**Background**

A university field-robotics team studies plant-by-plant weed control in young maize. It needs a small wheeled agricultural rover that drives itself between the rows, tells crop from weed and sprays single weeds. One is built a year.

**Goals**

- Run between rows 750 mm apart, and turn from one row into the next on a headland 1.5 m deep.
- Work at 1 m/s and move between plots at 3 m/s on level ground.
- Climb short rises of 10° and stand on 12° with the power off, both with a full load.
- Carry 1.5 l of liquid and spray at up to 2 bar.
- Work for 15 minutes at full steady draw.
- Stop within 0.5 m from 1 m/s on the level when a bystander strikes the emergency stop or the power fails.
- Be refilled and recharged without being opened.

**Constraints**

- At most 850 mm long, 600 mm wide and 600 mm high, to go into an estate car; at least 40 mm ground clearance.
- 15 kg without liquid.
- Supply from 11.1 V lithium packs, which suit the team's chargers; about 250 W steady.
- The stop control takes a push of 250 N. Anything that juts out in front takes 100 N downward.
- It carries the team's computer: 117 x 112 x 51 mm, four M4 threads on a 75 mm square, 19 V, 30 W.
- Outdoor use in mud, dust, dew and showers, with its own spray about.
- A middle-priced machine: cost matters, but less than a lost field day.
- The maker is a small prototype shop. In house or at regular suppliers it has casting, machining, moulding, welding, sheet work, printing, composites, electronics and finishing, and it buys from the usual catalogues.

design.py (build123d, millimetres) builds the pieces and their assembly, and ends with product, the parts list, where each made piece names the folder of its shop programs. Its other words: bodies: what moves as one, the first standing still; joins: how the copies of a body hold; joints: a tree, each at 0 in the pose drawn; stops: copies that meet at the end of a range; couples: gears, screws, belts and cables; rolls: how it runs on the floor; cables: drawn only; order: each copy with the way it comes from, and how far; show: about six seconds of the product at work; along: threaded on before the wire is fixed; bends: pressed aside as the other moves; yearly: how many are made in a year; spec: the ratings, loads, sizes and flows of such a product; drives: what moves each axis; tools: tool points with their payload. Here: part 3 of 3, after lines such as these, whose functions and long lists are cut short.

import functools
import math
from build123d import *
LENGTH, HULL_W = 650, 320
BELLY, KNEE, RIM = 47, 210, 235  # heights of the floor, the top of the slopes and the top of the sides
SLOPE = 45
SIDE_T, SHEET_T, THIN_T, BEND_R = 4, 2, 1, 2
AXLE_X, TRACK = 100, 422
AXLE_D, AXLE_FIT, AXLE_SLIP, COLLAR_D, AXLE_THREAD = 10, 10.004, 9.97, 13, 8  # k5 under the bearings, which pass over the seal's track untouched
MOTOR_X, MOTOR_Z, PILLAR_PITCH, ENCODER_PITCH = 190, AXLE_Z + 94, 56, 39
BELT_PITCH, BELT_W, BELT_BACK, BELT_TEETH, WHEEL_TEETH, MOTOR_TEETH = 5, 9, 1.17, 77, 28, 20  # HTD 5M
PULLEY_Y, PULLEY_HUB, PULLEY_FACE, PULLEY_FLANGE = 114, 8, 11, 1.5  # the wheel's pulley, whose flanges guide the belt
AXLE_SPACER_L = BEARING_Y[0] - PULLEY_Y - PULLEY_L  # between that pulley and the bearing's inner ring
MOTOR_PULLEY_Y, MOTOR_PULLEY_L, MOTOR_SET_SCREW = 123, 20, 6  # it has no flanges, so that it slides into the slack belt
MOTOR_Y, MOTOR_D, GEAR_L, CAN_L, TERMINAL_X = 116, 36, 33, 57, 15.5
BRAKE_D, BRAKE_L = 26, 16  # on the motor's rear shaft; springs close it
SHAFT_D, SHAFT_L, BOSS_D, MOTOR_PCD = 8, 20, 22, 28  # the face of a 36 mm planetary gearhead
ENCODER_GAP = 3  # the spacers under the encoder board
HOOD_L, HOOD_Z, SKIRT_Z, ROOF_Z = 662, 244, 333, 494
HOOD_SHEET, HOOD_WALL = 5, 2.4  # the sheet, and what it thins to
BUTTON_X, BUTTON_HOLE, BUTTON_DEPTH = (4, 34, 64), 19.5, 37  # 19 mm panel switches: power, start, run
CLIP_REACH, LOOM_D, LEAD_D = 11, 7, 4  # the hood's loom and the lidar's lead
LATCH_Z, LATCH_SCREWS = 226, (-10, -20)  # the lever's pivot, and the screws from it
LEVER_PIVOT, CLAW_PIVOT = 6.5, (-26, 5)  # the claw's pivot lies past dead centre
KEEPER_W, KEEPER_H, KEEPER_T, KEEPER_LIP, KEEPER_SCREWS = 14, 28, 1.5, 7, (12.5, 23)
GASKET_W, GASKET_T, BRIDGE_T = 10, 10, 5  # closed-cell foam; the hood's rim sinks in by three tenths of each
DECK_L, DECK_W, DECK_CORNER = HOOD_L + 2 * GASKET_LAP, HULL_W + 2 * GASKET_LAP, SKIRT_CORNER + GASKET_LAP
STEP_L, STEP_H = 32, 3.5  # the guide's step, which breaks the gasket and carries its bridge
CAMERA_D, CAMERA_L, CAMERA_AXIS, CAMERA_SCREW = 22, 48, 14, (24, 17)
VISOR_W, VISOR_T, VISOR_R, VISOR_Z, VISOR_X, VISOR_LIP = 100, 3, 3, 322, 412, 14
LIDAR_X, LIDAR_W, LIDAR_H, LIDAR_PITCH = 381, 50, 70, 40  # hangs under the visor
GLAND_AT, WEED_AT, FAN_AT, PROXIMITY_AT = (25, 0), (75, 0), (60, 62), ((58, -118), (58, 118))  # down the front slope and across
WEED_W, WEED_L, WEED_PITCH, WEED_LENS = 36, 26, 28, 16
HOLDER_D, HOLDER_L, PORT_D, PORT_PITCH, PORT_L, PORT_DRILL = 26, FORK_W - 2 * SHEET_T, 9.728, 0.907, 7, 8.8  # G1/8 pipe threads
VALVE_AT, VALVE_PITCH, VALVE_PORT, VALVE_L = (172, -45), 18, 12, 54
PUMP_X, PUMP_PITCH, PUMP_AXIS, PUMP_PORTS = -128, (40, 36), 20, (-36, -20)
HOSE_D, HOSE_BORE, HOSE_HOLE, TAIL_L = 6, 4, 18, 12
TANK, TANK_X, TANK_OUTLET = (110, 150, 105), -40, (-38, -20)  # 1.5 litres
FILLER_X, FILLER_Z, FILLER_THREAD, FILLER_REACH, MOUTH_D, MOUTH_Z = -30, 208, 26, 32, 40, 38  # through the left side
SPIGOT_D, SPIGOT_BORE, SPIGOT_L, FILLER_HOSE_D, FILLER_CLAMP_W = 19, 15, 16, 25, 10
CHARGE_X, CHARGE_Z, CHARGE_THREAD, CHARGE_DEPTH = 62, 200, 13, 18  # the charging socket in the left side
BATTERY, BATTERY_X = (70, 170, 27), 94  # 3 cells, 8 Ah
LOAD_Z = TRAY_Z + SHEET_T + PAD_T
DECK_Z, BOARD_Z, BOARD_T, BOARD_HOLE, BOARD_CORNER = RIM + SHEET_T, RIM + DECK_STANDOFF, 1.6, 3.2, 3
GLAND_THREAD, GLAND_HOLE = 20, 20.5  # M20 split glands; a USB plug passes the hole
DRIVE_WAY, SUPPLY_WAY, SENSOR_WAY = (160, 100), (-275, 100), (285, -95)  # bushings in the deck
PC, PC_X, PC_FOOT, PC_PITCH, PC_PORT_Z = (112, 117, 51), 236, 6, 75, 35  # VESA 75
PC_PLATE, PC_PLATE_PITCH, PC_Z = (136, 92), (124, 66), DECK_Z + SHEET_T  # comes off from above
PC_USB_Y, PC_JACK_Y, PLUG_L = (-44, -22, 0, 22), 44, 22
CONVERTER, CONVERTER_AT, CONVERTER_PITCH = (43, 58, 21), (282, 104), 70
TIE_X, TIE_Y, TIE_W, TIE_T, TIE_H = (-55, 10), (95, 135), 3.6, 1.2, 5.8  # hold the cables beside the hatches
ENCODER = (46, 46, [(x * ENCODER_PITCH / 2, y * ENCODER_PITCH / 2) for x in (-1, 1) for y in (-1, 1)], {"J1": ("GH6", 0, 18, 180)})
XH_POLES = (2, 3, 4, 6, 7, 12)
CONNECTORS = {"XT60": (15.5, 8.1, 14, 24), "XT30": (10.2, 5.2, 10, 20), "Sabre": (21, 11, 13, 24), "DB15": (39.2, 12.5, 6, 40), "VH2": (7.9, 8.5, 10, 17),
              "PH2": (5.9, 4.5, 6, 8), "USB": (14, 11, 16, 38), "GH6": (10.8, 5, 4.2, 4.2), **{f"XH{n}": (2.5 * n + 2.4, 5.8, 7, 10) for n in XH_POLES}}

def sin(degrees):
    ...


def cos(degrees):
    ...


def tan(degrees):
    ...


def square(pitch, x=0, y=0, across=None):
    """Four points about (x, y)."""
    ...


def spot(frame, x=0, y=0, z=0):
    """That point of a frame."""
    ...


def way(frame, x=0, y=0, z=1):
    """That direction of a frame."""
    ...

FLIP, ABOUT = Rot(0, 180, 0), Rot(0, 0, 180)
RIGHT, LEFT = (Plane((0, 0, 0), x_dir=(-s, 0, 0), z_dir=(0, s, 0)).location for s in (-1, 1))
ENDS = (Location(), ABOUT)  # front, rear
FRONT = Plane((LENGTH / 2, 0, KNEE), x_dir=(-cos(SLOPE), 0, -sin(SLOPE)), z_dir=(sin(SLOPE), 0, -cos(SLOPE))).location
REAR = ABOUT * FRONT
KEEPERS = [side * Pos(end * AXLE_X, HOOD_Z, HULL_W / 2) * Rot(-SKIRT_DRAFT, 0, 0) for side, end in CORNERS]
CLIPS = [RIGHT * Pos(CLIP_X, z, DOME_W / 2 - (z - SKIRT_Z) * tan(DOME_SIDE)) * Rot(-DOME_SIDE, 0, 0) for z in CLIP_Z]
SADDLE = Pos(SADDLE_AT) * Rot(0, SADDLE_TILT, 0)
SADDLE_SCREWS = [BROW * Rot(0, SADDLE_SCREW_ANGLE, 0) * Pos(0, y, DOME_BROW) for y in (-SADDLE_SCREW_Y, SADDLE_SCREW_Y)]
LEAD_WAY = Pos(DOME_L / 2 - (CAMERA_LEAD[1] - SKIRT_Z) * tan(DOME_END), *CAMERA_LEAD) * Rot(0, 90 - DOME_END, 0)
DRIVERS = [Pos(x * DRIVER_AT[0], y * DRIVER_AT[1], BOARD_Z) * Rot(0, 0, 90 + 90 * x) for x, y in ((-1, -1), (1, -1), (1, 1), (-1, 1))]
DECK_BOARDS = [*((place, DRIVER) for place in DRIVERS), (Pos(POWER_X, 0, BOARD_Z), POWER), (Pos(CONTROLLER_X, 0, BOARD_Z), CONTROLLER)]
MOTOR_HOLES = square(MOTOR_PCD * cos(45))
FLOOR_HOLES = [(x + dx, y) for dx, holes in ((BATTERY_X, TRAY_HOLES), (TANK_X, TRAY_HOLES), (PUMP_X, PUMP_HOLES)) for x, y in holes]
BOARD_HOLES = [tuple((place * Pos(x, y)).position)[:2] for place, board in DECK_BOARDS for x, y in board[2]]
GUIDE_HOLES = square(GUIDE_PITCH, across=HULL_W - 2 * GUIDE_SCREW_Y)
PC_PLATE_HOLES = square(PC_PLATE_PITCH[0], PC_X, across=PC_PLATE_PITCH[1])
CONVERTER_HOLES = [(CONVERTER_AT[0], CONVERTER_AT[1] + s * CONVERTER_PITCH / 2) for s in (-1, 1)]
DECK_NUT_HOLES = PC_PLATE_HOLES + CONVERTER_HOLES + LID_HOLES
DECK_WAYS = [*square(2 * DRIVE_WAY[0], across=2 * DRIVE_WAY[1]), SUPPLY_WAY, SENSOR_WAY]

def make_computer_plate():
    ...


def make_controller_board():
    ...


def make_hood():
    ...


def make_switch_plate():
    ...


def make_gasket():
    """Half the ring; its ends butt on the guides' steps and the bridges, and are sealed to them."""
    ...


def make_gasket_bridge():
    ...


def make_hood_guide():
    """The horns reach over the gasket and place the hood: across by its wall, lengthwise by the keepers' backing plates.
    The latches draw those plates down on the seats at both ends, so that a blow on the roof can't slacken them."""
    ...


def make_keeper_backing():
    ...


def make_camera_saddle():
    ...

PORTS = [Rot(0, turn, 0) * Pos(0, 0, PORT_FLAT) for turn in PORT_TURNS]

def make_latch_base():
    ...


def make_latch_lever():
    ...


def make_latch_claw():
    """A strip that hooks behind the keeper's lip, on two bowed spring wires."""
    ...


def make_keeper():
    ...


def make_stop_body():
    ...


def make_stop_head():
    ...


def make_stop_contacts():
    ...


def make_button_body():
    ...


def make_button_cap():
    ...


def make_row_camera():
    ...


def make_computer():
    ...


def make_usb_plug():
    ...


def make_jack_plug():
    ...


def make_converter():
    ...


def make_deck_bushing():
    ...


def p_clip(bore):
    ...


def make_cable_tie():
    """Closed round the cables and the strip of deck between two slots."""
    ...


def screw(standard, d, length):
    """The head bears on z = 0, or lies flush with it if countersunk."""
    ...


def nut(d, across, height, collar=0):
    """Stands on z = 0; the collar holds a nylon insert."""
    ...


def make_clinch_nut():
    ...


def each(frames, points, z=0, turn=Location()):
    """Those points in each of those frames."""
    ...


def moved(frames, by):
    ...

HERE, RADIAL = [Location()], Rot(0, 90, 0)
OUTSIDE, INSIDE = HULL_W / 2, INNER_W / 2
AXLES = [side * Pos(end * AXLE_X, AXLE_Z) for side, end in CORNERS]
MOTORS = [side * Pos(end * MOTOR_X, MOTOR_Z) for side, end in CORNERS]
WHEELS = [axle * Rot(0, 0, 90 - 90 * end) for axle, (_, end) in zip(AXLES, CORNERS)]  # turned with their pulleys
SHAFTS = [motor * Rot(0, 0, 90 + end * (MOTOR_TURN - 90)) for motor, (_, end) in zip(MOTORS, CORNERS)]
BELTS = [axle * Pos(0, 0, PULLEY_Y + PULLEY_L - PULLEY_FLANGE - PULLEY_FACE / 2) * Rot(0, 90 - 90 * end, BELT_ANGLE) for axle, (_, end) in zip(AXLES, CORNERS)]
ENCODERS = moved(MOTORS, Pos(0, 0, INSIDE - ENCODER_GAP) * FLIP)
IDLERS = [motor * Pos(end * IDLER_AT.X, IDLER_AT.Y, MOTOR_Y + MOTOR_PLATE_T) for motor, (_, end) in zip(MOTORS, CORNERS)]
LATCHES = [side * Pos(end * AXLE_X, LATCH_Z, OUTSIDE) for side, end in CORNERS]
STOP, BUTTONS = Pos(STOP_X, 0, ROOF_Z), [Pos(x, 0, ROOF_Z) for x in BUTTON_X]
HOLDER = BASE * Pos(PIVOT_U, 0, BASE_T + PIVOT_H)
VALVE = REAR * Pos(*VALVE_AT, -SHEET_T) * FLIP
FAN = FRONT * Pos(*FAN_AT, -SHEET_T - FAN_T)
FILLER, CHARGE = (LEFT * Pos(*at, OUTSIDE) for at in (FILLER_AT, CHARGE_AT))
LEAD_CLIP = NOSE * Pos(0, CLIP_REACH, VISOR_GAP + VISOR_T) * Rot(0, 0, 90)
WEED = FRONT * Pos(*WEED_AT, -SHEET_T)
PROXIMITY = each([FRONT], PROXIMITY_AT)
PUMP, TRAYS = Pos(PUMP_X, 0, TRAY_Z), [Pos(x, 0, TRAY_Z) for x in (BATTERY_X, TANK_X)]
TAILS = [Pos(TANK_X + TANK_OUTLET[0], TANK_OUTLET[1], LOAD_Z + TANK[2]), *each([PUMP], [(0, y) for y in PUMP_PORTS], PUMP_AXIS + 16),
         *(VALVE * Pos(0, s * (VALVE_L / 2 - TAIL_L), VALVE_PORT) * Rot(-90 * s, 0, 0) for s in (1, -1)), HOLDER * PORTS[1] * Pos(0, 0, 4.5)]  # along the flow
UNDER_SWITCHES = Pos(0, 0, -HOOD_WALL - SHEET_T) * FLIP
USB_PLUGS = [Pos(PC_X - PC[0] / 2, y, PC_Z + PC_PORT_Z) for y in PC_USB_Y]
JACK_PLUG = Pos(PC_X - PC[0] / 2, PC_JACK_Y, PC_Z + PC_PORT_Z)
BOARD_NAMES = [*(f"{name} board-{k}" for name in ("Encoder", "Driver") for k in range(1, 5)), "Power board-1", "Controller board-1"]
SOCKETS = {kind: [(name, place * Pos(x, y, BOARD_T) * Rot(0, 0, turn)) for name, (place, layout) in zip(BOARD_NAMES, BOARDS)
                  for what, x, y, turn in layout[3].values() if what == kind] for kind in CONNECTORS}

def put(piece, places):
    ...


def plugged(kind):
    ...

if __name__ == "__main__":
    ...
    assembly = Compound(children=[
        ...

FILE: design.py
        DECK_BOARDS[5][0] * make_controller_board(),  # Controller board-1
        *put(screw("ISO7380", 3, 6), each(HERE, BOARD_HOLES, BOARD_Z + BOARD_T)),  # Board screw
        *plugged("XT60"),  # XT60 connector
        *plugged("XT30"),  # XT30 connector
        *plugged("Sabre"),  # Sabre connector
        *plugged("DB15"),  # DB15 connector
        *plugged("VH2"),  # VH2 connector
        *plugged("PH2"),  # PH2 connector
        *plugged("XH2"),  # XH2 connector
        *plugged("XH3"),  # XH3 connector
        *plugged("XH4"),  # XH4 connector
        *plugged("XH6"),  # XH6 connector
        *plugged("XH7"),  # XH7 connector
        *plugged("XH12"),  # XH12 connector
        *plugged("GH6"),  # GH6 connector
        *plugged("USB"),  # USB connector
        *put(make_clinch_nut(), each(HERE, DECK_NUT_HOLES, RIM, FLIP)),  # Clinch nut
        Pos(PC_X, 0, DECK_Z) * make_computer_plate(),  # Computer plate-1
        *put(screw("ISO7380", 3, 6), each(HERE, PC_PLATE_HOLES, PC_Z)),  # Computer plate screw
        Pos(PC_X, 0, PC_Z) * make_computer(),  # Computer-1
        *put(screw("ISO7380", 4, 8), each(HERE, square(PC_PITCH, PC_X), DECK_Z, FLIP)),  # Computer screw
        *put(make_usb_plug(), USB_PLUGS),  # USB plug
        JACK_PLUG * make_jack_plug(),  # Jack plug-1
        Pos(*CONVERTER_AT, DECK_Z) * make_converter(),  # Converter-1
        *put(screw("ISO7380", 3, 6), each(HERE, CONVERTER_HOLES, DECK_Z + 2)),  # Converter screw
        *put(make_deck_bushing(), each(HERE, DECK_WAYS, DECK_Z)),  # Deck bushing
        *put(make_cable_tie(), [Pos(x, 0, DECK_Z) * end for x in TIE_X for end in ENDS]),  # Cable tie
        *put(make_gasket(), moved(ENDS, Pos(0, 0, DECK_Z))),  # Gasket
        *put(make_gasket_bridge(), moved(ENDS, Pos(0, (DECK_W - GASKET_W) / 2, DECK_Z + STEP_H))),  # Gasket bridge
        *put(make_hood_guide(), moved(ENDS, Pos(0, OUTSIDE, DECK_Z))),  # Hood guide
        *put(screw("TAPPING", 2.9, 9.5), each(HERE, GUIDE_HOLES, RIM, FLIP)),  # Guide screw
        # latches and hood
        *put(make_latch_base(), LATCHES),  # Latch base
        *put(make_latch_lever(), LATCHES),  # Latch lever
        *put(make_latch_claw(), LATCHES),  # Latch claw
        *put(screw("ISO7380", 3, 10), each(LATCHES, [(0, y) for y in LATCH_SCREWS], -SIDE_T - SHEET_T, FLIP)),  # Latch screw
        Location() * make_hood(),  # Hood-1
        *put(make_keeper(), KEEPERS),  # Keeper
        *put(make_keeper_backing(), moved(KEEPERS, Pos(0, 0, -HOOD_WALL))),  # Keeper backing
        *put(screw("ISO7380", 3, 8), each(KEEPERS, [(0, y) for y in KEEPER_SCREWS], KEEPER_T)),  # Keeper screw
        Pos(0, 0, ROOF_Z - HOOD_WALL) * make_switch_plate(),  # Switch plate-1
        STOP * make_stop_body(),  # Stop body-1
        STOP * make_stop_head(),  # Stop head-1
        STOP * UNDER_SWITCHES * nut(22, 26, 6),  # Stop nut-1
        STOP * make_stop_contacts(),  # Stop contacts-1
        BUTTONS[0] * make_button_body(),  # Power button body-1
        BUTTONS[0] * make_button_cap(),  # Power button cap-1
        *put(make_button_body(), BUTTONS[1:]),  # Button body
        *put(make_button_cap(), BUTTONS[1:]),  # Button cap
        *put(nut(19, 22, 3), moved(BUTTONS, UNDER_SWITCHES * Rot(0, 0, 30))),  # Button nut
        SADDLE * make_camera_saddle(),  # Camera saddle-1
        *put(screw("TAPPING", 2.9, 9.5), moved(SADDLE_SCREWS, Pos(0, 0, -HOOD_WALL) * FLIP)),  # Saddle screw
        SADDLE * make_row_camera(),  # Row camera-1
        *put(screw("TAPPING", 2.9, 9.5), each([SADDLE], [(CAMERA_SCREW[0], s * CAMERA_SCREW[1]) for s in (-1, 1)], 2.5)),  # Row camera screw
        *put(p_clip(LOOM_D), moved(CLIPS, Pos(0, 0, -HOOD_WALL) * FLIP)),  # Loom clip
        *put(screw("ISO7380", 4, 12), CLIPS),  # Clip screw
        *put(nut(4, 7, 3.2, collar=1.8), moved(CLIPS, Pos(0, 0, -HOOD_WALL - 2.4) * FLIP)),  # Clip nut
    ])



SWEEP = 3.4  # bend radius, in cable diameters
POLES = ((1, "red"), (-1, "black"))


def lead(d, colour, *points, in_hood=0, loose=False):
    """A cable along those points, with its corners rounded; that many of the first go with the hood. A loose one takes the widest bends that fit."""
    points = [Vector(p) for p in points]
    ways = [(b - a).normalized() for a, b in zip(points, points[1:])]
    through = [(0, points[0], ways[0])]
    for k, (corner, before, after) in enumerate(zip(points[1:], ways, ways[1:]), 1):
        back = SWEEP * d * tan(before.get_angle(after) / 2)
        if loose:
            back = max(back, 0.45 * min((points[k + j] - corner).length for j in (-1, 1)))
        through += [(k, corner - before * back, before), (k, corner + after * back, after)]
    through.append((len(ways), points[-1], ways[-1]))
    return {"d": d, "finish": f"{colour} rubber",
            "through": [["hood" if k < in_hood else "frame", [round(v, 2) for v in at], [round(v, 3) for v in along]] for k, at, along in through]}


def plug(board, name, z, along=0):
    """From the top of a board's plug, or that far along it, up to the height z."""
    place, layout = DECK_BOARDS[board]
    kind, x, y, turn = layout[3][name]
    top = spot(place * Pos(x, y, BOARD_T) * Rot(0, 0, turn), along, 0, CONNECTORS[kind][3])
    return [top, (*top[:2], z)]


def riser(bushing, dx, dy, low, high):
    """Up through a bushing of the deck."""
    return [(bushing[0] + dx, bushing[1] + dy, z) for z in (low, high)]


def aft(y, d, fore, rear):
    """From the height fore down to the deck, along it beside the hatch, and up to the height rear."""
    return [(115, y, fore), (65, y, DECK_Z + d / 2 + 0.2), (-65, y, DECK_Z + d / 2 + 0.2), (-115, y, rear)]


def slope(x, y, depth):
    """The point over x, y that lies so deep inside the rear slope."""
    return x, y, KNEE - LENGTH / 2 - x + depth / sin(SLOPE)


SUPPLY, CONTROL = 4, 5  # the power board and the controller, after the four drivers
SIGNAL_Z, ENCODER_Z, SENSOR_Z, FEED_Z, BATTERY_Z, USB_Z = 271, 275, 279, 285, 312, PC_Z + PC_PORT_Z
USB_ENDS = [spot(place, -PLUG_L) for place in USB_PLUGS]


def drive_leads(k):
    """Motor, brake, encoder, supply and signals of one corner."""
    x, y, _ = spot(MOTORS[k], z=1)
    e, s = math.copysign(1, x), math.copysign(1, y)
    hole, tab = (e * DRIVE_WAY[0], s * DRIVE_WAY[1]), s * (MOTOR_Y - GEAR_L - CAN_L - 4.5)

    def run(lane, d, fore, rear):
        return aft(s * lane, d, fore, rear) if e > 0 else []

    encoder = spot(ENCODERS[k], 0, ENCODER[3]["J1"][2] + 2.5, BOARD_T + 2.1)
    brake, over = (x, s * (MOTOR_Y - GEAR_L - CAN_L - BRAKE_L / 2)), FEED_Z + 5 * (e > 0)
    inside = [(140, DRIVERS[k].position.Y - 19, SIGNAL_Z)] if e > 0 else []
    outside = [[(205, s * 131, FEED_Z)], [(-175, s * 131, FEED_Z + 7)]] if e > 0 else [[], []]
    return [*(lead(2.4, colour, (x + e * p * TERMINAL_X, tab, MOTOR_Z + 1.6), (x + e * p * TERMINAL_X, tab, 202),
                   *riser(hole, e * (4 + 1.5 * p), s * (2 * p - 2.5), 202, SENSOR_Z), *plug(k, "J2", SENSOR_Z, -e * s * p * 3.75)[::-1]) for p, colour in POLES),
            lead(3, "black", (*brake, MOTOR_Z + BRAKE_D / 2), (*brake, 208), *riser(hole, -e * 1.5, -s * 7.5, 208, over), *plug(k, "J4", over)[::-1]),
            lead(4, "grey", encoder, (*encoder[:2], 219), *riser(hole, -e * 3.5, s * 5.5, 219, ENCODER_Z),
                 *run(110, 4, ENCODER_Z, ENCODER_Z), *plug(CONTROL, f"J{6 + k}", ENCODER_Z)[::-1]),
            lead(4, "grey", *plug(k, "J3", SIGNAL_Z), *inside, *run(115, 4, SIGNAL_Z, SIGNAL_Z), *plug(CONTROL, f"J{2 + k}", SIGNAL_Z)[::-1]),
            lead(5, "red", *plug(k, "J1", FEED_Z), *outside[0], *run(131, 5, FEED_Z, FEED_Z + 7), *outside[1], *plug(SUPPLY, f"J{2 + k}", FEED_Z + 7 * (e > 0))[::-1])]


def sprayer_leads():
    """Pump and valve, up the rear slope."""
    for p, colour in POLES:
        tab = spot(PUMP, 8 * p, 64, PUMP_AXIS)
        top = slope(SUPPLY_WAY[0] + 1.2 * p - 3, SUPPLY_WAY[1] + 3 + p, 42)
        yield lead(1.6, colour, tab, (tab[0], 106 + p, tab[2]), slope(-150, 106 + p, 42), top, (*top[:2], 270), *plug(SUPPLY, "J9", 270, 1.25 * p)[::-1])
        top = slope(SUPPLY_WAY[0] + 1.2 * p + 3, SUPPLY_WAY[1] - 3 - p, 48)
        yield lead(1.6, colour, *(spot(VALVE, 4 * p, 0, z) for z in (47, 56)), slope(-180, 80 - p, 48), top, (*top[:2], 275), *plug(SUPPLY, "J10", 275, 1.25 * p)[::-1])


def battery_leads():
    """Up through the hatch and free above the boards, so that they come out with the battery; its charging lead goes to the socket in the side."""
    top = LOAD_Z + BATTERY[2]
    for p, colour in POLES:
        socket = plug(SUPPLY, "J1", BATTERY_Z, 3.6 * p)
        yield lead(5, colour, *((BATTERY_X, 3 * p - 76, z) for z in (top, BATTERY_Z)), (socket[0][0], 3 * p - 76, BATTERY_Z), *socket[::-1])
    yield lead(5, "black", *(spot(CHARGE, z=-CHARGE_DEPTH - z) for z in (0, 25)), *((BATTERY_X - 20, 76, z) for z in (160, top)))


def hood_leads():
    """The loom runs through both clips, with a bight that lets the hood lift; from its end the cores fan out to the switches."""
    eye, end = Pos(CLIP_REACH, 0, -HOOD_WALL - LOOM_D / 2 - 1.2), (BUTTON_X[0] - 45, 0, 440)
    yield lead(LOOM_D, "black", end, (-110, 0, end[2]), spot(CLIPS[1] * eye, 0, 28), spot(CLIPS[0] * eye, 0, -32),
               (-110, -20, 345), (-200, 30, 330), *plug(SUPPLY, "J6", 315)[::-1], in_hood=4)
    terminals = [[spot(button, 4.75 * p, 0, z) for z in (-BUTTON_DEPTH, end[2] - ROOF_Z)] for button in BUTTONS for p in (-1, 1)]
    terminals += [[spot(STOP, x, p * y, -39) for y in (13, out)] for x, out in ((-5, 30), (5, 36)) for p in (-1, 1)]
    for k, (terminal, colour) in enumerate(zip(terminals, ("red", "orange", "yellow", "green", "blue", "black", "orange", "yellow", "white", "grey"))):
        side, turn = (-1) ** (k + 1), 18 + 36 * (k // 2)
        core = Vector(end) + (0, 2.6 * side * sin(turn), 2.6 * cos(turn))
        yield lead(1.6, colour, *terminal, (terminal[0][0] - 12, side * max(4 + 1.5 * k, abs(terminal[1][1])), core.Z),
                   (end[0] + 20, side * (4 + 1.5 * k), core.Z), core, in_hood=5)


def sensor_leads():
    for s, sensor, name in zip((-1, 1), sorted(PROXIMITY, key=lambda place: place.position.Y), ("J10", "J11")):
        yield lead(4, "black", spot(sensor, z=-37), spot(sensor, z=-66), *riser((DRIVE_WAY[0], s * DRIVE_WAY[1]), 2.5, s * 5.5, 215, SENSOR_Z + 5),
                   *aft(s * 105, 4, SENSOR_Z + 5, SENSOR_Z), *plug(CONTROL, name, SENSOR_Z)[::-1])
    # The lidar's lead lies on the visor, in its clip, and turns in under the nose.
    down, gland = spot(LEAD_CLIP, -CLIP_REACH, 0, LEAD_D / 2 + 1.2)[0], FRONT * Pos(GLAND_AT)
    lidar = [(LIDAR_X - LIDAR_W / 2, 0, 303), (down, 0, 303), (down, 0, 183), spot(gland, z=23.5), spot(gland, z=-26), *riser(SENSOR_WAY, 0, 4, 211, 290)]
    weed = [spot(WEED, z=-WEED_L), spot(WEED, z=-58), *riser(SENSOR_WAY, 0, -4, 200, 296)]
    for start, end, (x, y) in zip((lidar, weed), USB_ENDS[1:], ((135, -66), (128, -71))):
        yield lead(LEAD_D, "black", *start, (240, y, start[-1][2]), (x, y, start[-1][2]), (x, *end[1:]), end)
    loop = [spot(SADDLE, 4, 0, CAMERA_AXIS), spot(SADDLE, -13, 0, CAMERA_AXIS), (220, 30, 502), (253, 34, 509), (286, 36, 487), (282, 42, 456)]
    yield lead(LEAD_D, "black", *loop, spot(LEAD_WAY, z=46), spot(LEAD_WAY, z=-40),
               (170, -40, 370), (80, -20, 345), (100, PC_USB_Y[3], USB_Z), USB_ENDS[3], in_hood=8, loose=True)


CONVERTER_TOP = DECK_Z + CONVERTER[2]

CABLES = [
    *(cable for k in range(4) for cable in drive_leads(k)), *battery_leads(), *sprayer_leads(), *hood_leads(), *sensor_leads(),
    *(lead(1.4, colour, spot(FAN, 0, p), spot(FAN, 0, p, -47), (175, 84 + p, 211), *riser(DRIVE_WAY, p - 5, p - 2, 211, 262),
           *aft(98 + p, 1.4, 262, 297), *plug(SUPPLY, "J11", 297, p)[::-1])
      for p, colour in POLES),
    lead(5, "grey", *plug(SUPPLY, "J7", ENCODER_Z), *plug(CONTROL, "J1", ENCODER_Z)[::-1]),
    lead(4, "black", USB_ENDS[0], (140, PC_USB_Y[0], USB_Z), *aft(-98, 4, USB_Z, 298), *plug(CONTROL, "J12", 298)[::-1]),
    lead(5, "red", *((CONVERTER_AT[0], 123, z) for z in (CONVERTER_TOP, 292)), *aft(123, 5, 292, 304), (-160, 123, 304), *plug(SUPPLY, "J8", 304)[::-1]),
    lead(3.5, "black", *((CONVERTER_AT[0], 84, z) for z in (CONVERTER_TOP, USB_Z)),
         (250, 70, USB_Z), (143, 70, USB_Z), (143, PC_JACK_Y, USB_Z), spot(JACK_PLUG, -PLUG_L)),
]


# ================================================================ Product

def made(folder, material, finish, **more):
    return {"folder": folder, "material": material, "finish": finish, **more}


def bought(name, material, finish, grams, **more):
    return {"bought": name, "material": material, "finish": finish, "grams": grams, **more}


def standard(name, *pieces, material="stainless steel A2", finish="stainless steel"):
    return {piece: {"bought": name, "material": material, "finish": finish} for piece in pieces}


def thread(d, pitch, start, end, male=False):
    return {"male": male, "d": d, "pitch": pitch, "from": list(start), "to": list(end)}


def tapped(d, points, start, end):
    return [thread(d, {3: 0.5, 4: 0.7, 5: 0.8}[d], (x, y, start), (x, y, end)) for x, y in points]


def copies(piece, count, group=0):
    """The names of that many copies, in the group of that number."""
    return [f"{piece}-{group * count + k + 1}" for k in range(count)]


def step(names, side=None, travel=30):
    names = [names] if isinstance(names, str) else names
    return {"put": names, "from": side, "travel": travel} if side else {"put": names}


def group(name, *steps):
    return {"group": name, "steps": list(steps)}


PLATE, SHEET, STAINLESS, FOAM, BRIGHT = "aluminium 6061-T6", "aluminium 5052-H32", "stainless steel 303", "foam", "aluminium"
GEAR_MOTOR = ("planetary gear motor 36 mm, 14:1, 12 V, 4.2 A, 50.4 W, 700 rpm, 0.5 N m, shaft on two ball bearings for 200 N sideways, "
              "with thermistor and spring-applied brake")
IDLER_UNIT = "smooth belt idler 28 x 13 on two ball bearings, with stud tapped M5"
TYRE_UNIT = "chevron tyre 165 x 88 with foam insert, for 1/8 scale trucks"
LATCH = "toggle latch 58 x 27 with spring claw, tapped base, zinc steel, 300 N"
STOP_BUTTON = "emergency stop button 22 mm, 40 mm head, twist release, 2 NC, 10 A"
POWER_BUTTON, PUSH_BUTTON = (f"panel push button 19 mm, {action}, domed, 5 A" for action in ("latching", "momentary"))
FILLER_UNIT, FAN_UNIT = "tank filler elbow for a 26 mm hole and 19 mm hose, with nut and vented cap", "axial fan 60 x 60 x 15, 12 V, 1.6 W, 28 m3/h"
CHARGE_UNIT = "panel socket 13 mm, 2 poles, 13 A, IP68, with nut and cap"
BUTTON_THREAD = [thread(19, 1, (0, 0, 0), (0, 0, -16), True)]
PORT_THREAD = [thread(PORT_D, PORT_PITCH, (0, 0, 0), (0, 0, 1 - PORT_L), True)]
PLUG_NAMES = {"XT60": ("XT60 socket and plug, 2 poles, 60 A", "yellow", 7), "XT30": ("XT30 socket and plug, 2 poles, 30 A", "yellow", 2),
              "Sabre": ("Molex Sabre socket and plug, 2 poles, 18 A", "black", 5), "VH2": ("JST VH socket and plug, 2 poles, 10 A", "white", 1),
              "DB15": ("D-sub socket and plug, 15 poles, 5 A, gold contacts for 500 matings, with shell and thumb screws", "grey", 28),
              "PH2": ("JST PH socket and plug, 2 poles, 2 A", "white", 0.2), "GH6": ("JST GH socket and plug, 6 poles, 1 A", "white", 0.4),
              "USB": ("USB B upright socket and plug", "black", 9), **{f"XH{n}": (f"JST XH socket and plug, {n} poles, 3 A", "white", n / 5) for n in XH_POLES}}

PIECES = {
    "Side plate": made("side_plate", PLATE, BRIGHT),
    "Left side plate": made("left_side_plate", PLATE, BRIGHT),
    "Top bar": made("top_bar", PLATE, BRIGHT),
    "Slope bar": made("slope_bar", PLATE, BRIGHT),
    "Front panel": made("front_panel", SHEET, BRIGHT),
    "Rear panel": made("rear_panel", SHEET, BRIGHT),
    "Floor": made("floor", SHEET, BRIGHT),
    "Bulkhead": made("bulkhead", SHEET, BRIGHT),
    "Deck": made("deck", SHEET, BRIGHT),
    "Hatch lid": made("hatch_lid", SHEET, BRIGHT),
    "Deck bracket": made("deck_bracket", SHEET, BRIGHT),
    "Computer plate": made("computer_plate", SHEET, BRIGHT),
    "Battery tray": made("battery_tray", SHEET, BRIGHT),
    "Tank tray": made("tank_tray", SHEET, BRIGHT),
    "Battery pad": made("battery_pad", FOAM, "black foam"),
    "Tank pad": made("tank_pad", FOAM, "black foam"),
    "Fan filter": made("fan_filter", FOAM, "dark grey foam"),
    "Filter tray": made("filter_tray", "PETG", "black plastic"),
    "Bearing housing": made("bearing_housing", PLATE, BRIGHT),
    "Axle": made("axle", STAINLESS, "stainless steel"),
    "Hex hub": made("hex_hub", PLATE, BRIGHT),
    "Motor plate": made("motor_plate", PLATE, BRIGHT),
    "Pillar": made("pillar", PLATE, BRIGHT),
    "Magnet carrier": made("magnet_carrier", STAINLESS, "stainless steel"),
    "Encoder board": made("encoder_board", "FR4", "green"),
    "Driver board": made("driver_board", "FR4", "green"),
    "Power board": made("power_board", "FR4", "green"),
    "Controller board": made("controller_board", "FR4", "green"),
    "Hood": made("hood", "ASA", "white plastic"),
    "Switch plate": made("switch_plate", SHEET, BRIGHT),
    "Gasket": made("gasket", FOAM, "black foam"),
    "Gasket bridge": made("gasket_bridge", FOAM, "white foam"),
    "Hood guide": made("hood_guide", "PETG", "white plastic"),
    "Keeper backing": made("keeper_backing", PLATE, BRIGHT),
    "Camera saddle": made("camera_saddle", "PETG", "black plastic"),
    "Visor": made("visor", SHEET, BRIGHT),
    "Visor spacer": made("visor_spacer", PLATE, BRIGHT),
    "Nose skid": made("nose_skid", SHEET, BRIGHT),
    "Nozzle base": made("nozzle_base", PLATE, BRIGHT),
    "Nozzle fork": made("nozzle_fork", SHEET, BRIGHT),
    "Nozzle holder": made("nozzle_holder", PLATE, "#27436b anodised aluminium"),

    "Tyre": bought(TYRE_UNIT, "rubber NR", "#2b2a28 rubber", 240),
    "Tyre insert": bought(TYRE_UNIT, "foam", "grey foam", 30),
    "Rim": bought("five-spoke rim 3.8 inch, 17 mm hexagon", "pa6", "black plastic", 125),
    "Hub pin": bought("slotted spring pin ISO 8752 3 x 16, heavy duty", "spring steel", "oiled spring steel", 0.5, flexible=True),
    "Circlip": bought("bore circlip DIN 472 26 x 1.2, groove 27.2 x 1.3", "spring steel", "blackened spring steel", 1.6, flexible=True),
    **{f"Bearing {ring} ring": bought("ball bearing 6000-2RS C3, 10 x 26 x 8", "bearing steel 100Cr6", "steel", grams) for ring, grams in (("outer", 13), ("inner", 6))},
    "Lip seal": bought("rotary shaft seal 10 x 28 x 7, type AS, nbr", "rubber", "black rubber", 6),
    "Gearhead": bought(GEAR_MOTOR, "steel and zinc", "steel", 152, threads=tapped(3, MOTOR_HOLES, 0, -7)),
    "Motor": bought(GEAR_MOTOR, "zinc steel", "grey zinc steel", 215),
    "Brake": bought(GEAR_MOTOR, "zinc steel", "blackened steel", 55),
    "Motor shaft": bought(GEAR_MOTOR, "steel C45", "steel", 11),
    **{f"{name} pulley": bought(f"timing pulley HTD 5M, {teeth} teeth, 9 mm belt, bore {bore}, {form}", "aluminium 6061", BRIGHT, grams,
                                threads=[thread(4, 0.7, *((x * r, y * r, z) for r in (bore / 2, bore / 2 + wall))) for x, y in ((1, 0), (0, 1))])
       for name, teeth, bore, form, z, wall, grams in (("Motor", MOTOR_TEETH, SHAFT_D, "without flanges", MOTOR_SET_SCREW, 9, 31),
                                                       ("Wheel", WHEEL_TEETH, AXLE_D, "with flanges and hub", PULLEY_HUB / 2, 4.5, 56))},
    "Belt": bought(f"timing belt round-tooth 5 mm, 9 wide, endless, {BELT_TEETH * BELT_PITCH} long, {BELT_TEETH} teeth", "rubber", "black rubber", 11.8, flexible=True),
    "Idler stud": bought(IDLER_UNIT, "zinc steel", "zinc steel", 10, threads=tapped(5, [(0, 0)], 0, 11)),
    "Idler roller": bought(IDLER_UNIT, "aluminium and steel", BRIGHT, 26),
    "Axle spacer": bought(f"aluminium spacer tube 14 x 10.2, {AXLE_SPACER_L:g} long", "aluminium", BRIGHT, 2.9),
    "Encoder spacer": bought(f"aluminium round spacer M3 x {ENCODER_GAP}, plain, outside 6", "aluminium", BRIGHT, 0.17),
    "Battery": bought("lithium polymer battery 3S 11.1 V 8 Ah 30C, with protection board for 80 A, balancer, thermistor and charging lead", "lithium polymer", "blue plastic", 650),
    "Charge socket": bought(CHARGE_UNIT, "pa66", "black plastic", 7, threads=[thread(CHARGE_THREAD, 1, (0, 0, 0), (0, 0, -10), True)]),
    "Charge socket nut": bought(CHARGE_UNIT, "pa66", "black plastic", 0.5, threads=[thread(CHARGE_THREAD, 1, (0, 0, 0), (0, 0, 4))]),
    **{f"{name} strap": bought(f"hook-and-loop webbing strap 20 x {length}", "webbing", "black fabric", grams, flexible=True)
       for name, length, grams in (("Battery", 300, 6), ("Tank", 550, 11))},
    "Tank": bought("spray tank 1.5 l with 19 mm spigot, dip tube and strainer", "HDPE", "natural white plastic", 160),
    "Filler neck": bought(FILLER_UNIT, "PP", "black plastic", 20, threads=[thread(FILLER_THREAD, 1.5, (0, 0, 0), (0, 0, -SIDE_T - 8), True),
                                                                           thread(MOUTH_D, 3, (0, MOUTH_Z - 12, FILLER_REACH), (0, MOUTH_Z, FILLER_REACH), True)]),
    "Filler nut": bought(FILLER_UNIT, "PP", "black plastic", 2, threads=[thread(FILLER_THREAD, 1.5, (0, 0, 0), (0, 0, 6))]),
    "Tank cap": bought(FILLER_UNIT, "PP", "red plastic", 8, threads=[thread(MOUTH_D, 3, (0, 0, 0), (0, 0, 12))]),
    "Filler hose": bought("moulded elbow hose 19 x 25, 90 degrees, EPDM", "rubber EPDM", "black rubber", 43, flexible=True, tube=FILLER_HOSE_D),
    "Filler clamp": bought("spring band hose clamp 25 mm, 10 wide", "stainless spring steel 301", "stainless steel", 4, flexible=True),
    "Pump": bought("diaphragm pump 12 V 15 W, 0.6 l/min at 2.5 bar, with adjustable bypass and sealed terminals", "PP", "black plastic", 180),
    "Valve": bought("solenoid valve 2/2, normally shut, 12 V 4 W, tails for 4 mm hose, sealed terminals", "PP", "black plastic", 70,
                    threads=tapped(4, [(0, s * VALVE_PITCH / 2) for s in (-1, 1)], 0, 9)),
    "Nozzle": bought("flat fan spray nozzle 110-015, 0.48 l/min at 2 bar, R1/8", "acetal (POM)", "#27436b plastic", 5, threads=PORT_THREAD),
    "Hose tail": bought("hose barb fitting R1/8, hose 4 mm, straight, acetal", "acetal (POM)", "black plastic", 1.5, threads=PORT_THREAD),
    **{f"{name} hose": bought(f"polyurethane hose 4 x 6, {length} long, 10 bar", "TPU", "clear", round(0.018 * length, 1), flexible=True, tube=HOSE_D)
       for name, length in (("Suction", 180), ("Pressure", 140), ("Nozzle", 230))},
    "Hose clamp": bought("spring band hose clamp 6 mm, 5 wide", "stainless spring steel 301", "stainless steel", 0.6, flexible=True),
    "Lidar": bought("2D laser scanner 270 degrees, 10 m, USB, 5 V 2.5 W", "PC", "#26262a plastic", 140, threads=tapped(3, square(LIDAR_PITCH), 0, 6)),
    "Row camera": bought("USB barrel camera 1080p, 5 V 1 W, IP65", "aluminium 6061", "chrome", 45),
    "Weed camera": bought("USB cube camera 1080p, 5 V 1 W, IP65", "aluminium 6061", "black paint", 55, threads=tapped(3, square(WEED_PITCH), 0, -6)),
    "Proximity sensor": bought("infrared proximity sensor M18 x 1, 5 V 25 mA, NPN", "ABS", "orange plastic", 20, threads=[thread(18, 1, (0, 0, 8), (0, 0, -37), True)]),
    "Sensor nut": bought("hex lock nut M18x1, 24 across flats, 4 high", "pa6", "black plastic", 1.2, threads=[thread(18, 1, (0, 0, 0), (0, 0, 4))]),
    "Gland": bought("split cable gland M20x1.5 for a 4 mm lead with its plug on, IP66", "pa6", "black plastic", 8, threads=[thread(GLAND_THREAD, 1.5, (0, 0, 0), (0, 0, -9), True)]),
    "Gland nut": bought("hex lock nut M20x1.5, 24 across flats, 5 high", "pa6", "black plastic", 1.1, threads=[thread(GLAND_THREAD, 1.5, (0, 0, 0), (0, 0, 5))]),
    "Filter screw": bought("knurled thumb screw M3 x 10, with collar, head 12 x 7.5", "stainless steel A2", "stainless steel", 3.7,
                           threads=[thread(3, 0.5, (0, 0, 0), (0, 0, -10), True)]),
    "Fan frame": bought(FAN_UNIT, "pbt, glass-filled", "black plastic", 24),
    "Fan rotor": bought(FAN_UNIT, "pbt, glass-filled", "dark grey plastic", 17),
    "Computer": bought("mini PC 117 x 112 x 51, 19 V, 30 W with its USB loads, own fan", "aluminium 6061", "dark grey paint", 600,
                       threads=tapped(4, square(PC_PITCH), 0, PC_FOOT + 2)),
    "Converter": bought("DC-DC converter 9 to 13 V in, 19 V 3 A out", "aluminium A380", BRIGHT, 110),
    "USB plug": bought("USB A plug on its lead", "PVC", "black plastic", 5),
    "Jack plug": bought("DC plug 5.5 x 2.5 on its lead", "PVC", "black plastic", 4),
    **{f"{kind} connector": bought(name, "pa6", f"{colour} plastic", grams) for kind, (name, colour, grams) in PLUG_NAMES.items()},
    "Hose grommet": bought("rubber grommet for a 16 mm hole, 16 x 12, 2 mm panel", "rubber", "black rubber", 1.5, flexible=True),
    "Deck bushing": bought("nylon snap bushing for a 25 mm hole, bore 21.5", "pa6", "black plastic", 1),
    "Cable tie": bought("cable tie 3.6 x 140, nylon, 180 N", "pa66", "natural white nylon", 0.7, flexible=True),
    **{f"{name} clip": bought(f"nylon P-clip {d} mm, 10 wide, M4, black", "pa6", "black plastic", 0.7, flexible=True) for name, d in (("Loom", LOOM_D), ("Lead", LEAD_D))},
    "Latch base": bought(LATCH, "zinc steel", "zinc steel", 6, threads=tapped(3, [(0, y) for y in LATCH_SCREWS], 0, 4.5)),
    "Latch lever": bought(LATCH, "zinc steel", "grey zinc steel", 9),
    "Latch claw": bought(LATCH, "spring steel", "nickel", 9, flexible=True),
    "Keeper": bought("hooked catch plate for toggle latch 58, 14 wide, zinc steel, 400 N", "zinc steel", "grey zinc steel", 5),
    "Stop body": bought(STOP_BUTTON, "zinc", "chrome", 45, threads=[thread(22, 1.5, (0, 0, 0), (0, 0, -13), True)]),
    "Stop head": bought(STOP_BUTTON, "pa6", "red plastic", 14),
    "Stop nut": bought(STOP_BUTTON, "pa6", "grey plastic", 4, threads=[thread(22, 1.5, (0, 0, 0), (0, 0, 6))]),
    "Stop contacts": bought(STOP_BUTTON, "pa6", "grey plastic", 18),
    "Power button body": bought(POWER_BUTTON, "pa6", "dark grey plastic", 10, threads=BUTTON_THREAD),
    "Power button cap": bought(POWER_BUTTON, "pa6", "#7a3f45 plastic", 1.2),
    "Button body": bought(PUSH_BUTTON, "pa6", "dark grey plastic", 10, threads=BUTTON_THREAD),
    "Button cap": bought(PUSH_BUTTON, "pa6", "#2f5796 plastic", 1.2),
    "Button nut": bought("hex lock nut M19x1, 22 across flats, 3 high", "brass", "nickel", 4.2, threads=[thread(19, 1, (0, 0, 0), (0, 0, 3))]),

    **standard("MAGNET 6x2.5", "Magnet", material="neodymium", finish="nickel"),
    **standard("STANDOFF M3x6", "Floor standoff"),
    **standard("STANDOFF M3x8", "Deck standoff"),
    **standard("CLINCH M3", "Clinch nut", "Bracket nut", "Bulkhead nut", "Filter nut"),
    **standard("ISO10642 M4x16", "Bar screw"),
    **standard("ISO10642 M4x12", "Housing screw", "Pillar screw"),
    **standard("ISO10642 M3x16", "Encoder screw"),
    **standard("ISO4762 M4x12", "Motor plate screw"),
    **standard("ISO4026 M4x8", "Motor set screw", material="steel 45H", finish="zinc steel"),
    **standard("ISO4026 M4x5", "Axle set screw", material="steel 45H", finish="zinc steel"),
    **standard("ISO7380 M5x12", "Idler screw"),
    **standard("ISO7380 M4x25", "Visor screw", "Fan screw"),
    **standard("ISO7380 M4x12", "Panel screw", "Deck screw", "Holder screw", "Clip screw", "Lead clip screw"),
    **standard("ISO7380 M4x10", "Base screw", "Fork screw", "Valve screw"),
    **standard("ISO7380 M4x8", "Computer screw"),
    **standard("ISO7380 M3x10", "Gearhead screw", "Latch screw"),
    **standard("ISO7380 M3x8", "Lidar screw", "Keeper screw"),
    **standard("ISO7380 M3x6", "Floor screw", "Board screw", "Weed camera screw", "Computer plate screw", "Converter screw", "Bracket screw",
               "Bulkhead screw", "Lid screw"),
    **standard("TAPPING 2.9x9.5", "Guide screw", "Saddle screw", "Row camera screw"),
    **standard("ISO10511 M3", "Encoder nut"),
    **standard("ISO10511 M4", "Fan nut", "Clip nut"),
    **standard("ISO7040 M8", "Wheel nut"),
    **standard("ISO7089 M8", "Wheel washer"),
}

NAMES = ("rear right", "front right", "front left", "rear left")
ABOVE, BELOW = [0, 0, 1], [0, 0, -1]
CAPS = ("Power button cap-1", "Button cap-1", "Button cap-2")
BUTTON_BODIES = ("Power button body-1", "Button body-1", "Button body-2")
BODIES = {
    "frame": [],
    **{f"{name} wheel": [*(f"{piece}-{k + 1}" for piece in ("Axle", "Axle spacer", "Wheel pulley", "Hex hub", "Hub pin", "Rim", "Tyre", "Tyre insert", "Wheel washer", "Wheel nut")),
                         *copies("Axle set screw", 2, k), *copies("Bearing inner ring", 2, k)] for k, name in enumerate(NAMES)},
    **{f"{name} motor": [*(f"{piece}-{k + 1}" for piece in ("Motor shaft", "Motor pulley", "Magnet carrier", "Magnet")),
                         *copies("Motor set screw", 2, k)] for k, name in enumerate(NAMES)},
    **{f"{name} idler": [f"Idler roller-{k + 1}"] for k, name in enumerate(NAMES)},
    **{f"{name} {part}": [f"Latch {part}-{k + 1}"] for k, name in enumerate(NAMES) for part in ("lever", "claw")},
    "hood": ["Hood-1", "Switch plate-1", *copies("Keeper", 4), *copies("Keeper backing", 4), *copies("Keeper screw", 8),
             "Stop body-1", "Stop nut-1", "Stop contacts-1", *BUTTON_BODIES, *copies("Button nut", 3),
             "Camera saddle-1", *copies("Saddle screw", 2), "Row camera-1", *copies("Row camera screw", 2), "Gland-2", "Gland nut-2",
             *copies("Loom clip", 2), *copies("Clip screw", 2), *copies("Clip nut", 2)],
    "stop": ["Stop head-1"],
    **{f"{name} button": [cap] for name, cap in zip(("power", "start", "run"), CAPS)},
    "fan": ["Fan rotor-1"],
}

LATCH_OPEN = 100
JOINTS = [
    *({"name": f"{name} wheel", "type": "hinge", "on": "frame", "moves": f"{name} wheel", "at": spot(axle, z=TRACK / 2), "axis": [0, 1, 0]}
      for name, axle in zip(NAMES, AXLES)),
    *({"name": f"{name} motor", "type": "hinge", "on": "frame", "moves": f"{name} motor", "at": spot(motor, z=MOTOR_Y), "axis": [0, 1, 0]}
      for name, motor in zip(NAMES, MOTORS)),
    *({"name": f"{name} idler", "type": "hinge", "on": "frame", "moves": f"{name} idler", "at": spot(idler), "axis": [0, 1, 0]} for name, idler in zip(NAMES, IDLERS)),
    *({"name": f"{name} lever", "type": "hinge", "on": "frame", "moves": f"{name} lever", "at": spot(latch, z=LEVER_PIVOT), "axis": way(latch, -1, 0, 0),
       "range": [0, LATCH_OPEN], "after": {f"{name} claw": LATCH_OPEN}, "holds_by": "hand"} for name, latch in zip(NAMES, LATCHES)),
    *({"name": f"{name} claw", "type": "hinge", "on": f"{name} lever", "moves": f"{name} claw", "at": spot(latch, 0, *CLAW_PIVOT), "axis": way(latch, 1, 0, 0),
       "range": [0, LATCH_OPEN], "holds_by": [f"Latch claw-{k + 1}", f"Keeper-{k + 1}"]} for k, (name, latch) in enumerate(zip(NAMES, LATCHES))),
    {"name": "hood", "type": "slide", "on": "frame", "moves": "hood", "at": [0, 0, HOOD_Z], "axis": ABOVE, "range": [0, 90], "comes_out": True, "holds_by": "hand",
     "after": {f"{name} claw": LATCH_OPEN for name in NAMES}},  # the slack of its two leads lets it rise 180, so that a hand can unplug them
    {"name": "stop", "type": "slide", "on": "hood", "moves": "stop", "at": spot(STOP), "axis": BELOW, "range": [0, 5]},
    *({"name": f"{name} button", "type": "slide", "on": "hood", "moves": f"{name} button", "at": spot(button), "axis": BELOW, "range": [0, 2.5]}
      for name, button in zip(("power", "start", "run"), BUTTONS)),
    {"name": "fan", "type": "hinge", "on": "frame", "moves": "fan", "at": spot(FAN), "axis": way(FAN)},
]

CLINCH_NUTS = copies("Clinch nut", len(DECK_NUT_HOLES))
HOSE_ENDS = {"Suction": ("Tank", "Pump"), "Pressure": ("Pump", "Valve"), "Nozzle": ("Valve", "Hose tail")}
# Screws in tapped metal and all set screws go in with medium threadlocker, the pipe threads with PTFE tape. The hull's seams, the housings' flanges,
# the bulkhead, the hatch lid and the screws through the hood are bedded in non-setting sealant. The wheel nuts take 3.5 N m, which the nylon rims bear.
JOINS = [
    *([ring, f"Axle-{k + 1}", "press"] for k in range(4) for ring in copies("Bearing inner ring", 2, k)),
    *([name, "Deck-1", "snap"] for name in copies("Deck bushing", len(DECK_WAYS))), ["Hose grommet-1", "Rear panel-1", "snap"],
    # Lip seal and spring pin have their fitted sizes; loose, both are 0.3 larger
    *([f"{a}-{k}", f"{b}-{k}", how] for k in range(1, 5) for a, b, how in (
        ("Lip seal", "Bearing housing", "press"), ("Hub pin", "Hex hub", "press"), ("Hub pin", "Axle", "press"), ("Tyre", "Rim", "glue"),
        ("Bracket nut", "Deck bracket", "press"), ("Magnet carrier", "Motor pulley", "glue"), ("Magnet", "Magnet carrier", "glue"))),
    *([name, "Bulkhead-1", "press"] for name in copies("Bulkhead nut", 4)), *([name, "Front panel-1", "press"] for name in copies("Filter nut", 2)),
    *([name, "Hood-1", "glue"] for name in (*copies("Keeper backing", 4), "Switch plate-1")),  # with an elastic glue
    *([name, "Floor-1", "press"] for name in copies("Floor standoff", len(FLOOR_HOLES))),
    *([name, "Deck-1", "press"] for name in (*copies("Deck standoff", len(BOARD_HOLES)), *CLINCH_NUTS)),
    *([f"{kind} connector-{k + 1}", name, "solder"] for kind, sockets in SOCKETS.items() for k, (name, _) in enumerate(sockets)),
    *([name, "Computer-1", "press"] for name in (*copies("USB plug", 4), "Jack plug-1")),  # held by the sockets' springs
    *([f"{name} hose-1", f"{tail}-1", "press"] for name, tails in HOSE_ENDS.items() for tail in tails),  # stretched over the barbs
    *([clamp, f"{name} hose-1", "clamp"] for k, name in enumerate(HOSE_ENDS) for clamp in copies("Hose clamp", 2, k)),
    *(["Filler hose-1", name, "press"] for name in ("Tank-1", "Filler neck-1")), *([clamp, "Filler hose-1", "clamp"] for clamp in copies("Filler clamp", 2)),
    *([f"{a}-{k}", b, "glue"] for k in (1, 2) for a, b in (("Gasket", "Deck-1"), ("Gasket bridge", f"Hood guide-{k}"))),
    *([name, "Deck-1", "tie"] for name in copies("Cable tie", 4)),
    *([f"{load} pad-1", f"{load} tray-1", "glue"] for load in ("Battery", "Tank")),
    # The straps close by hook and loop
    *([band, held, "tie"] for load in ("Battery", "Tank") for band in copies(f"{load} strap", 2) for held in (f"{load}-1", f"{load} tray-1")),
]


def sockets_of(board_name):
    return [f"{kind} connector-{k + 1}" for kind, sockets in SOCKETS.items() for k, (name, _) in enumerate(sockets) if name == board_name]


def board_group(name, frame):
    return group(name.lower(), step(name), step(sockets_of(name), way(frame)))


def set_screw_steps(shaft, k, frame):
    return [step(name, way(frame, *along, 0), 12) for name, along in zip(copies(f"{shaft} set screw", 2, k), ((1, 0), (0, 1)))]


def drive_steps(k):
    """One corner's axle, encoder, motor, belt and latch, onto its side plate."""
    n, name, out, back = k + 1, NAMES[k], way(AXLES[k]), way(AXLES[k], z=-1)
    rings = [[f"Bearing inner ring-{2 * k + j}", f"Bearing outer ring-{2 * k + j}"] for j in (1, 2)]
    return [
        group(f"{name} axle", step(f"Axle-{n}"), step(rings[0], back, 40), step(rings[1], out, 60)),
        group(f"{name} bearing unit", step(f"Bearing housing-{n}"), step(f"@{name} axle", out, 85), step(f"Circlip-{n}", out, 50), step(f"Lip seal-{n}", out, 45)),
        step(f"@{name} bearing unit", back, 85), step(copies("Housing screw", 4, k), out),
        step(copies("Encoder screw", 4, k), out), step(copies("Encoder spacer", 4, k), back),
        board_group(f"Encoder board-{n}", ENCODERS[k]), step(f"@encoder board-{n}", back), step(copies("Encoder nut", 4, k), back),
        step(copies("Pillar", 4, k), back, 50), step(copies("Pillar screw", 4, k), out),
        step(f"Axle spacer-{n}", back, 45), step(f"Wheel pulley-{n}", back), *set_screw_steps("Axle", k, WHEELS[k]),
        {"put": [f"Belt-{n}"], "in_place": "wound"},  # endless: it is laid slack round the wheel's pulley and the pillar, and the motor's pulley slides into it
        group(f"{name} magnet", step(f"Magnet carrier-{n}"), step(f"Magnet-{n}", out)),
        group(f"{name} motor pulley", step(f"Motor pulley-{n}"), step(f"@{name} magnet", out)),
        group(f"{name} motor unit", step([f"Gearhead-{n}", f"Motor-{n}", f"Brake-{n}", f"Motor shaft-{n}"]), step(f"Motor plate-{n}", out), step(copies("Gearhead screw", 4, k), out),
              step(f"@{name} motor pulley", out), *set_screw_steps("Motor", k, SHAFTS[k])),
        step(f"@{name} motor unit", back, 40), step(copies("Motor plate screw", 4, k), back),
        # The idler is pushed along its slot with 20 N, which puts 35 N in the belt, and its screw is tightened.
        step([f"Idler stud-{n}", f"Idler roller-{n}"], way(BELTS[k], 0, 1, 0), 40), step(f"Idler screw-{n}", back),
        group(f"{name} bracket", step(f"Deck bracket-{n}"), step(f"Bracket nut-{n}", BELOW, 10)), step(f"@{name} bracket", back),
        step([f"Latch base-{n}", f"Latch lever-{n}", f"Latch claw-{n}"], out), step(copies("Latch screw", 2, k), back),
    ]


def wheel_steps(k):
    n, out = k + 1, way(AXLES[k])
    return [step(f"Hex hub-{n}", out, 35), step(f"Hub pin-{n}", ABOVE, 20),
            group(f"{NAMES[k]} tyre", step([f"Tyre-{n}", f"Tyre insert-{n}"]), step(f"Rim-{n}", out, 90)),
            step(f"@{NAMES[k]} tyre", out, 80), step(f"Wheel washer-{n}", out), step(f"Wheel nut-{n}", out)]


RIGHTWARD, LEFTWARD, FORE, AFT = way(RIGHT), way(LEFT), way(FRONT), way(REAR)
IN_FORE, IN_AFT = way(FRONT, z=-1), way(REAR, z=-1)
ORDER = [
    step("Side plate-1"), *drive_steps(0), *drive_steps(1),
    step([*copies("Top bar", 2), *copies("Slope bar", 4)], LEFTWARD), step(copies("Bar screw", 6), RIGHTWARD),
    group("left side", step("Left side plate-1"), *drive_steps(2), *drive_steps(3),
          step("Filler neck-1", LEFTWARD, 40), step("Filler nut-1", RIGHTWARD), step("Tank cap-1", ABOVE), step("Charge socket-1", LEFTWARD), step("Charge socket nut-1", RIGHTWARD)),
    step("@left side", LEFTWARD, 150), step(copies("Bar screw", 6, 1), LEFTWARD),
    group("floor", step("Floor-1"), step(copies("Floor standoff", len(FLOOR_HOLES)), BELOW),
          step(["Battery tray-1", "Tank tray-1", "Pump-1"], ABOVE), step(copies("Floor screw", len(FLOOR_HOLES)), ABOVE),
          step(["Battery pad-1", "Tank pad-1"], ABOVE),
          group("bulkhead", step("Bulkhead-1"), step(copies("Bulkhead nut", 2), ABOVE, 10), step(copies("Bulkhead nut", 2, 1), BELOW, 10)),
          step("@bulkhead", ABOVE), step(copies("Bulkhead screw", 2), BELOW)),
    step("@floor", BELOW, 200),
    group("front end", step("Front panel-1"), step(copies("Filter nut", 2), IN_FORE, 10), step("Gland-1", FORE), step("Gland nut-1", IN_FORE),
          step("Weed camera-1", IN_FORE), step(copies("Weed camera screw", 4), FORE),
          step(copies("Proximity sensor", 2), IN_FORE), step(copies("Sensor nut", 2), FORE), step(copies("Sensor nut", 2, 1), IN_FORE, 45),
          step(["Fan frame-1", "Fan rotor-1"], IN_FORE), step(copies("Fan screw", 4), FORE), step(copies("Fan nut", 4), IN_FORE),
          group("filter", step("Filter tray-1"), step("Fan filter-1", IN_FORE)), step("@filter", FORE), step(copies("Filter screw", 2), FORE)),
    step("@front end", FORE, 60), step(copies("Panel screw", 6)[:2], [1, 0, 0]), step(copies("Nose skid", 2), FORE), step(copies("Panel screw", 6)[2:], FORE),
    group("rear end", step("Rear panel-1"), step("Valve-1", IN_AFT), step(copies("Valve screw", 2), AFT), step("Hose grommet-1", AFT),
          step("Nozzle base-1", AFT), step(copies("Base screw", 4), IN_AFT), step("Nozzle fork-1", AFT), step(copies("Fork screw", 2), AFT),
          group("nozzle", step("Nozzle holder-1"), step("Nozzle-1", BELOW), step("Hose tail-1", IN_AFT)), step("@nozzle", AFT, 50),
          step("Holder screw-1", RIGHTWARD), step("Holder screw-2", LEFTWARD)),
    step("@rear end", AFT, 60), step(copies("Panel screw", 6, 1)[:2], [-1, 0, 0]), step(copies("Panel screw", 6, 1)[2:], AFT),
    step("Tank-1", ABOVE, 190), step("Battery-1", ABOVE, 190),
    {"put": [*copies("Battery strap", 2), *copies("Tank strap", 2)], "in_place": "wound"},
    {"put": [f"{name} hose-1" for name in (*HOSE_ENDS, "Filler")], "in_place": "threaded"},
    {"put": [*copies("Hose clamp", len(TAILS)), *copies("Filler clamp", 2)], "in_place": "threaded"},  # each is slid on its hose first, and let go over the tail
    group("deck", step("Deck-1"), step([*copies("Deck standoff", len(BOARD_HOLES)), *CLINCH_NUTS], BELOW), step(copies("Deck bushing", len(DECK_WAYS)), ABOVE, 10),
          *(s for name in BOARD_NAMES[4:] for s in (board_group(name, Location()), step(f"@{name.lower()}", ABOVE))),
          step(copies("Board screw", len(BOARD_HOLES)), ABOVE),
          step(copies("Gasket", 2), ABOVE), step(copies("Hood guide", 2), ABOVE), step(copies("Guide screw", 4), BELOW), step(copies("Gasket bridge", 2), ABOVE),
          group("computer", step("Computer-1"), step("Computer plate-1", BELOW), step(copies("Computer screw", 4), BELOW)),
          step("@computer", ABOVE), step("Converter-1", ABOVE), step([*copies("Computer plate screw", 4), *copies("Converter screw", 2)], ABOVE)),
    step("@deck", ABOVE), step([*copies("Deck screw", 6), *copies("Bracket screw", 4), *copies("Bulkhead screw", 2, 1)], ABOVE),
    step("Hatch lid-1", ABOVE), step(copies("Lid screw", 4), ABOVE), step([*copies("USB plug", 4), "Jack plug-1"], [-1, 0, 0], 15),
    {"put": copies("Cable tie", 4), "in_place": "tied"},
    step("Visor spacer-1", [1, 0, 0]), group("lidar", step("Visor-1"), step("Lidar-1", BELOW), step(copies("Lidar screw", 4), ABOVE)),
    step("@lidar", [1, 0, 0]), step(copies("Visor screw", 2), [1, 0, 0]), step("Lead clip-1", [1, 0, 0]), step("Lead clip screw-1", [1, 0, 0]),
    *(s for k in range(4) for s in wheel_steps(k)),
    group("hood", step("Hood-1"), step("Switch plate-1", BELOW),
          *(s for k, keeper in enumerate(KEEPERS) for s in (step(f"Keeper backing-{k + 1}", way(keeper, z=-1)),
                                                             step(f"Keeper-{k + 1}", way(keeper)), step(copies("Keeper screw", 2, k), way(keeper)))),
          step(["Stop body-1", "Stop head-1"], ABOVE), step("Stop nut-1", BELOW), step("Stop contacts-1", BELOW),
          *(step([body, cap], ABOVE, 45) for body, cap in zip(BUTTON_BODIES, CAPS)), step(copies("Button nut", 3), BELOW, 45),
          step("Camera saddle-1", way(SADDLE_SCREWS[0])), step(copies("Saddle screw", 2), way(SADDLE_SCREWS[0], z=-1)),
          step("Row camera-1", way(SADDLE)), step(copies("Row camera screw", 2), way(SADDLE)), step("Gland-2", way(LEAD_WAY)), step("Gland nut-2", way(LEAD_WAY, z=-1)),
          step(copies("Clip screw", 2), way(CLIPS[0])), step(copies("Loom clip", 2), way(CLIPS[0], z=-1)), step(copies("Clip nut", 2), way(CLIPS[0], z=-1))),
    {**step("@hood", ABOVE, 90), "aside": {f"Latch claw-{k + 1}": way(latch, z=6) for k, latch in enumerate(LATCHES)}},
]

VOLTS, MOTOR_AMPS = 11.1, 4.2
GEAR_RPM, GEAR_RATED, GEAR_PEAK, BELT_LOSS = 700, 0.5, 1.8, 0.96  # the peak at the drivers' limit of 15 A
RATIO = WHEEL_TEETH / MOTOR_TEETH
# With a full tank a wheel needs 0.5 N m on soil while speeding up, and 0.7 to 1.5 for the seconds of a spot turn: 4.4 to 9.3 A at 0.161 N m an ampere,
# which all four drivers give at once. Slopes take it over its rated 0.67 N m for as long as the motors' thermistors allow.
# Unloaded it runs 4.0 m/s at 11.1 V, and 4.3 m/s at the 12 V of a charged battery.
# Each brake closes without current and holds 0.05 N m at the motor, 0.98 at the wheel: the rover stands on 15 degrees, and a stop from full speed
# puts 36 J into each brake and slows it at about 0.3 g, under the 0.5 g at which the short wheelbase would pitch.
# The belt pulls on the gearhead's shaft with 80 to 135 N. The pump's bypass is set to 2.1 bar, which gives the nozzle 2 bar and 0.48 l/min.
# The fan's air rises through the battery's hatch, passes computer and boards, and leaves by the deck's vent and the rear slots, about 6 K warmer.

product = {
    "name": "Crop-row field rover",
    "yearly": 1,
    "pieces": PIECES,
    "bodies": BODIES,
    "joins": JOINS,
    "joints": JOINTS,
    "stops": [{"joint": "hood", "at": 0, "between": ["Keeper backing-1", "Hood guide-2"]}],
    "bends": [[f"Latch claw-{k}", f"Keeper-{k}"] for k in range(1, 5)],
    "couples": [{"follows": f"{name} {body}", "drive": f"{name} wheel", "between": [f"{piece}-{k + 1}", f"Wheel pulley-{k + 1}"], "belt": f"Belt-{k + 1}", **more}
                for k, name in enumerate(NAMES) for body, piece, more in (("motor", "Motor pulley", {}), ("idler", "Idler roller", {"crossed": True}))],  # on the belt's back
    "drives": [{"joint": f"{name} wheel", "by": [f"Gearhead-{k + 1}", f"Motor shaft-{k + 1}"], "rated": round(GEAR_RATED * RATIO * BELT_LOSS, 2),
                "peak": round(GEAR_PEAK * RATIO * BELT_LOSS, 2), "speed": GEAR_RPM * 6 / RATIO, "brake": True} for k, name in enumerate(NAMES)],
    "rolls": {"along": [1, 0, 0], "wheels": [[f"{name} wheel", f"Tyre-{k + 1}"] for k, name in enumerate(NAMES)]},
    "tools": [{"on": "Tank-1", "at": [TANK_X, 0, LOAD_Z + TANK[2] / 2], "payload_kg": 1.5}],
    # Supply rails
    #   BAT    11.1 V from the battery, 60 A for seconds, by the XT60 lead: fuses F1 and F2, 30 A each, and F7.
    #   LOGIC  11.1 V by F7, 5 A, and the power button: converter 3.2 A, controller 0.2 A, fan 0.13 A, relay coils 0.16 A.
    #   RAIL1  11.1 V by F1 and relay K1, 30 A: both right drivers, each by a 10 A fuse; 4.2 A each, 15 A at their limit, and 0.25 A for the brake.
    #   RAIL2  11.1 V by F2 and relay K2, 30 A: both left drivers likewise; by F8, 3 A, pump 1.3 A and valve 0.35 A.
    #   19 V   3 A from the converter: the computer, whose USB sockets give 5 V to the lidar, 0.5 A, and both cameras, 0.2 A each.
    #   5 V and 3.3 V, 0.5 A, on the controller: proximity sensors; encoders, inertial chip and the drivers' inputs.
    # Who is reached by what
    #   Motors: two leads each from their driver's J2; brake and thermistor: four cores from its J4.
    #   Drivers: J1 from the power board's J2 to J5, J3 from the controller's J2 to J5. Converter: the power board's J8.
    #   The drivers' supply leads are twin cables of 1.5 mm2; the battery's two are 6 mm2 each. It is charged in place, by the socket in the left side.
    #   Encoders: the controller's J6 to J9. Proximity sensors: its J10 and J11. Computer: its J12.
    #   Pump, valve and fan: the power board's J9, J10 and J11. Power, start, run and stop button: its J6.
    #   The stop button has two contacts. One feeds both relays' coils, so it cuts drives, brakes and sprayer until the start button is pushed.
    #   The other carries PERMIT, without which every bridge is open and every brake shut; a reset, a lost supply or a loose lead does the same.
    #   The controller reads PERMIT and both rails, and doesn't start again while a rail stays up.
    #   The hood comes off for service only. With its loom unplugged all rails but BAT are dead, so the belts stand still.
    "cables": CABLES,
    "order": ORDER,
    "show": [{"move": {"run button": 2.5}, "seconds": 0.3}, {"move": {"run button": 0}, "seconds": 0.2},
             {"move": {"roll": 700}, "seconds": 2.2}, {"move": {"roll": 700}, "seconds": 0.6},
             {"move": {"roll": 0}, "seconds": 2.2}, {"move": {"stop": 5}, "seconds": 0.5}],
    "spec": {"grams": 15000, "size": [None, 510, None], "volts": VOLTS, "watts": 250,
             "loads": [{"on": "Stop body-1", "newtons": 250, "way": BELOW, "at": spot(STOP, z=18)},
                       {"on": "Visor-1", "newtons": 100, "way": BELOW, "at": [VISOR_X - 5, 0, VISOR_Z]}, {"in": "Nozzle holder-1", "bar": 2}],
             "flows": [{"of": "water", "bar": 2, "in": spot(PUMP, 0, PUMP_PORTS[1], PUMP_AXIS + 22), "out": spot(HOLDER * PORTS[0], z=13), "bore": 2.4}]},
}
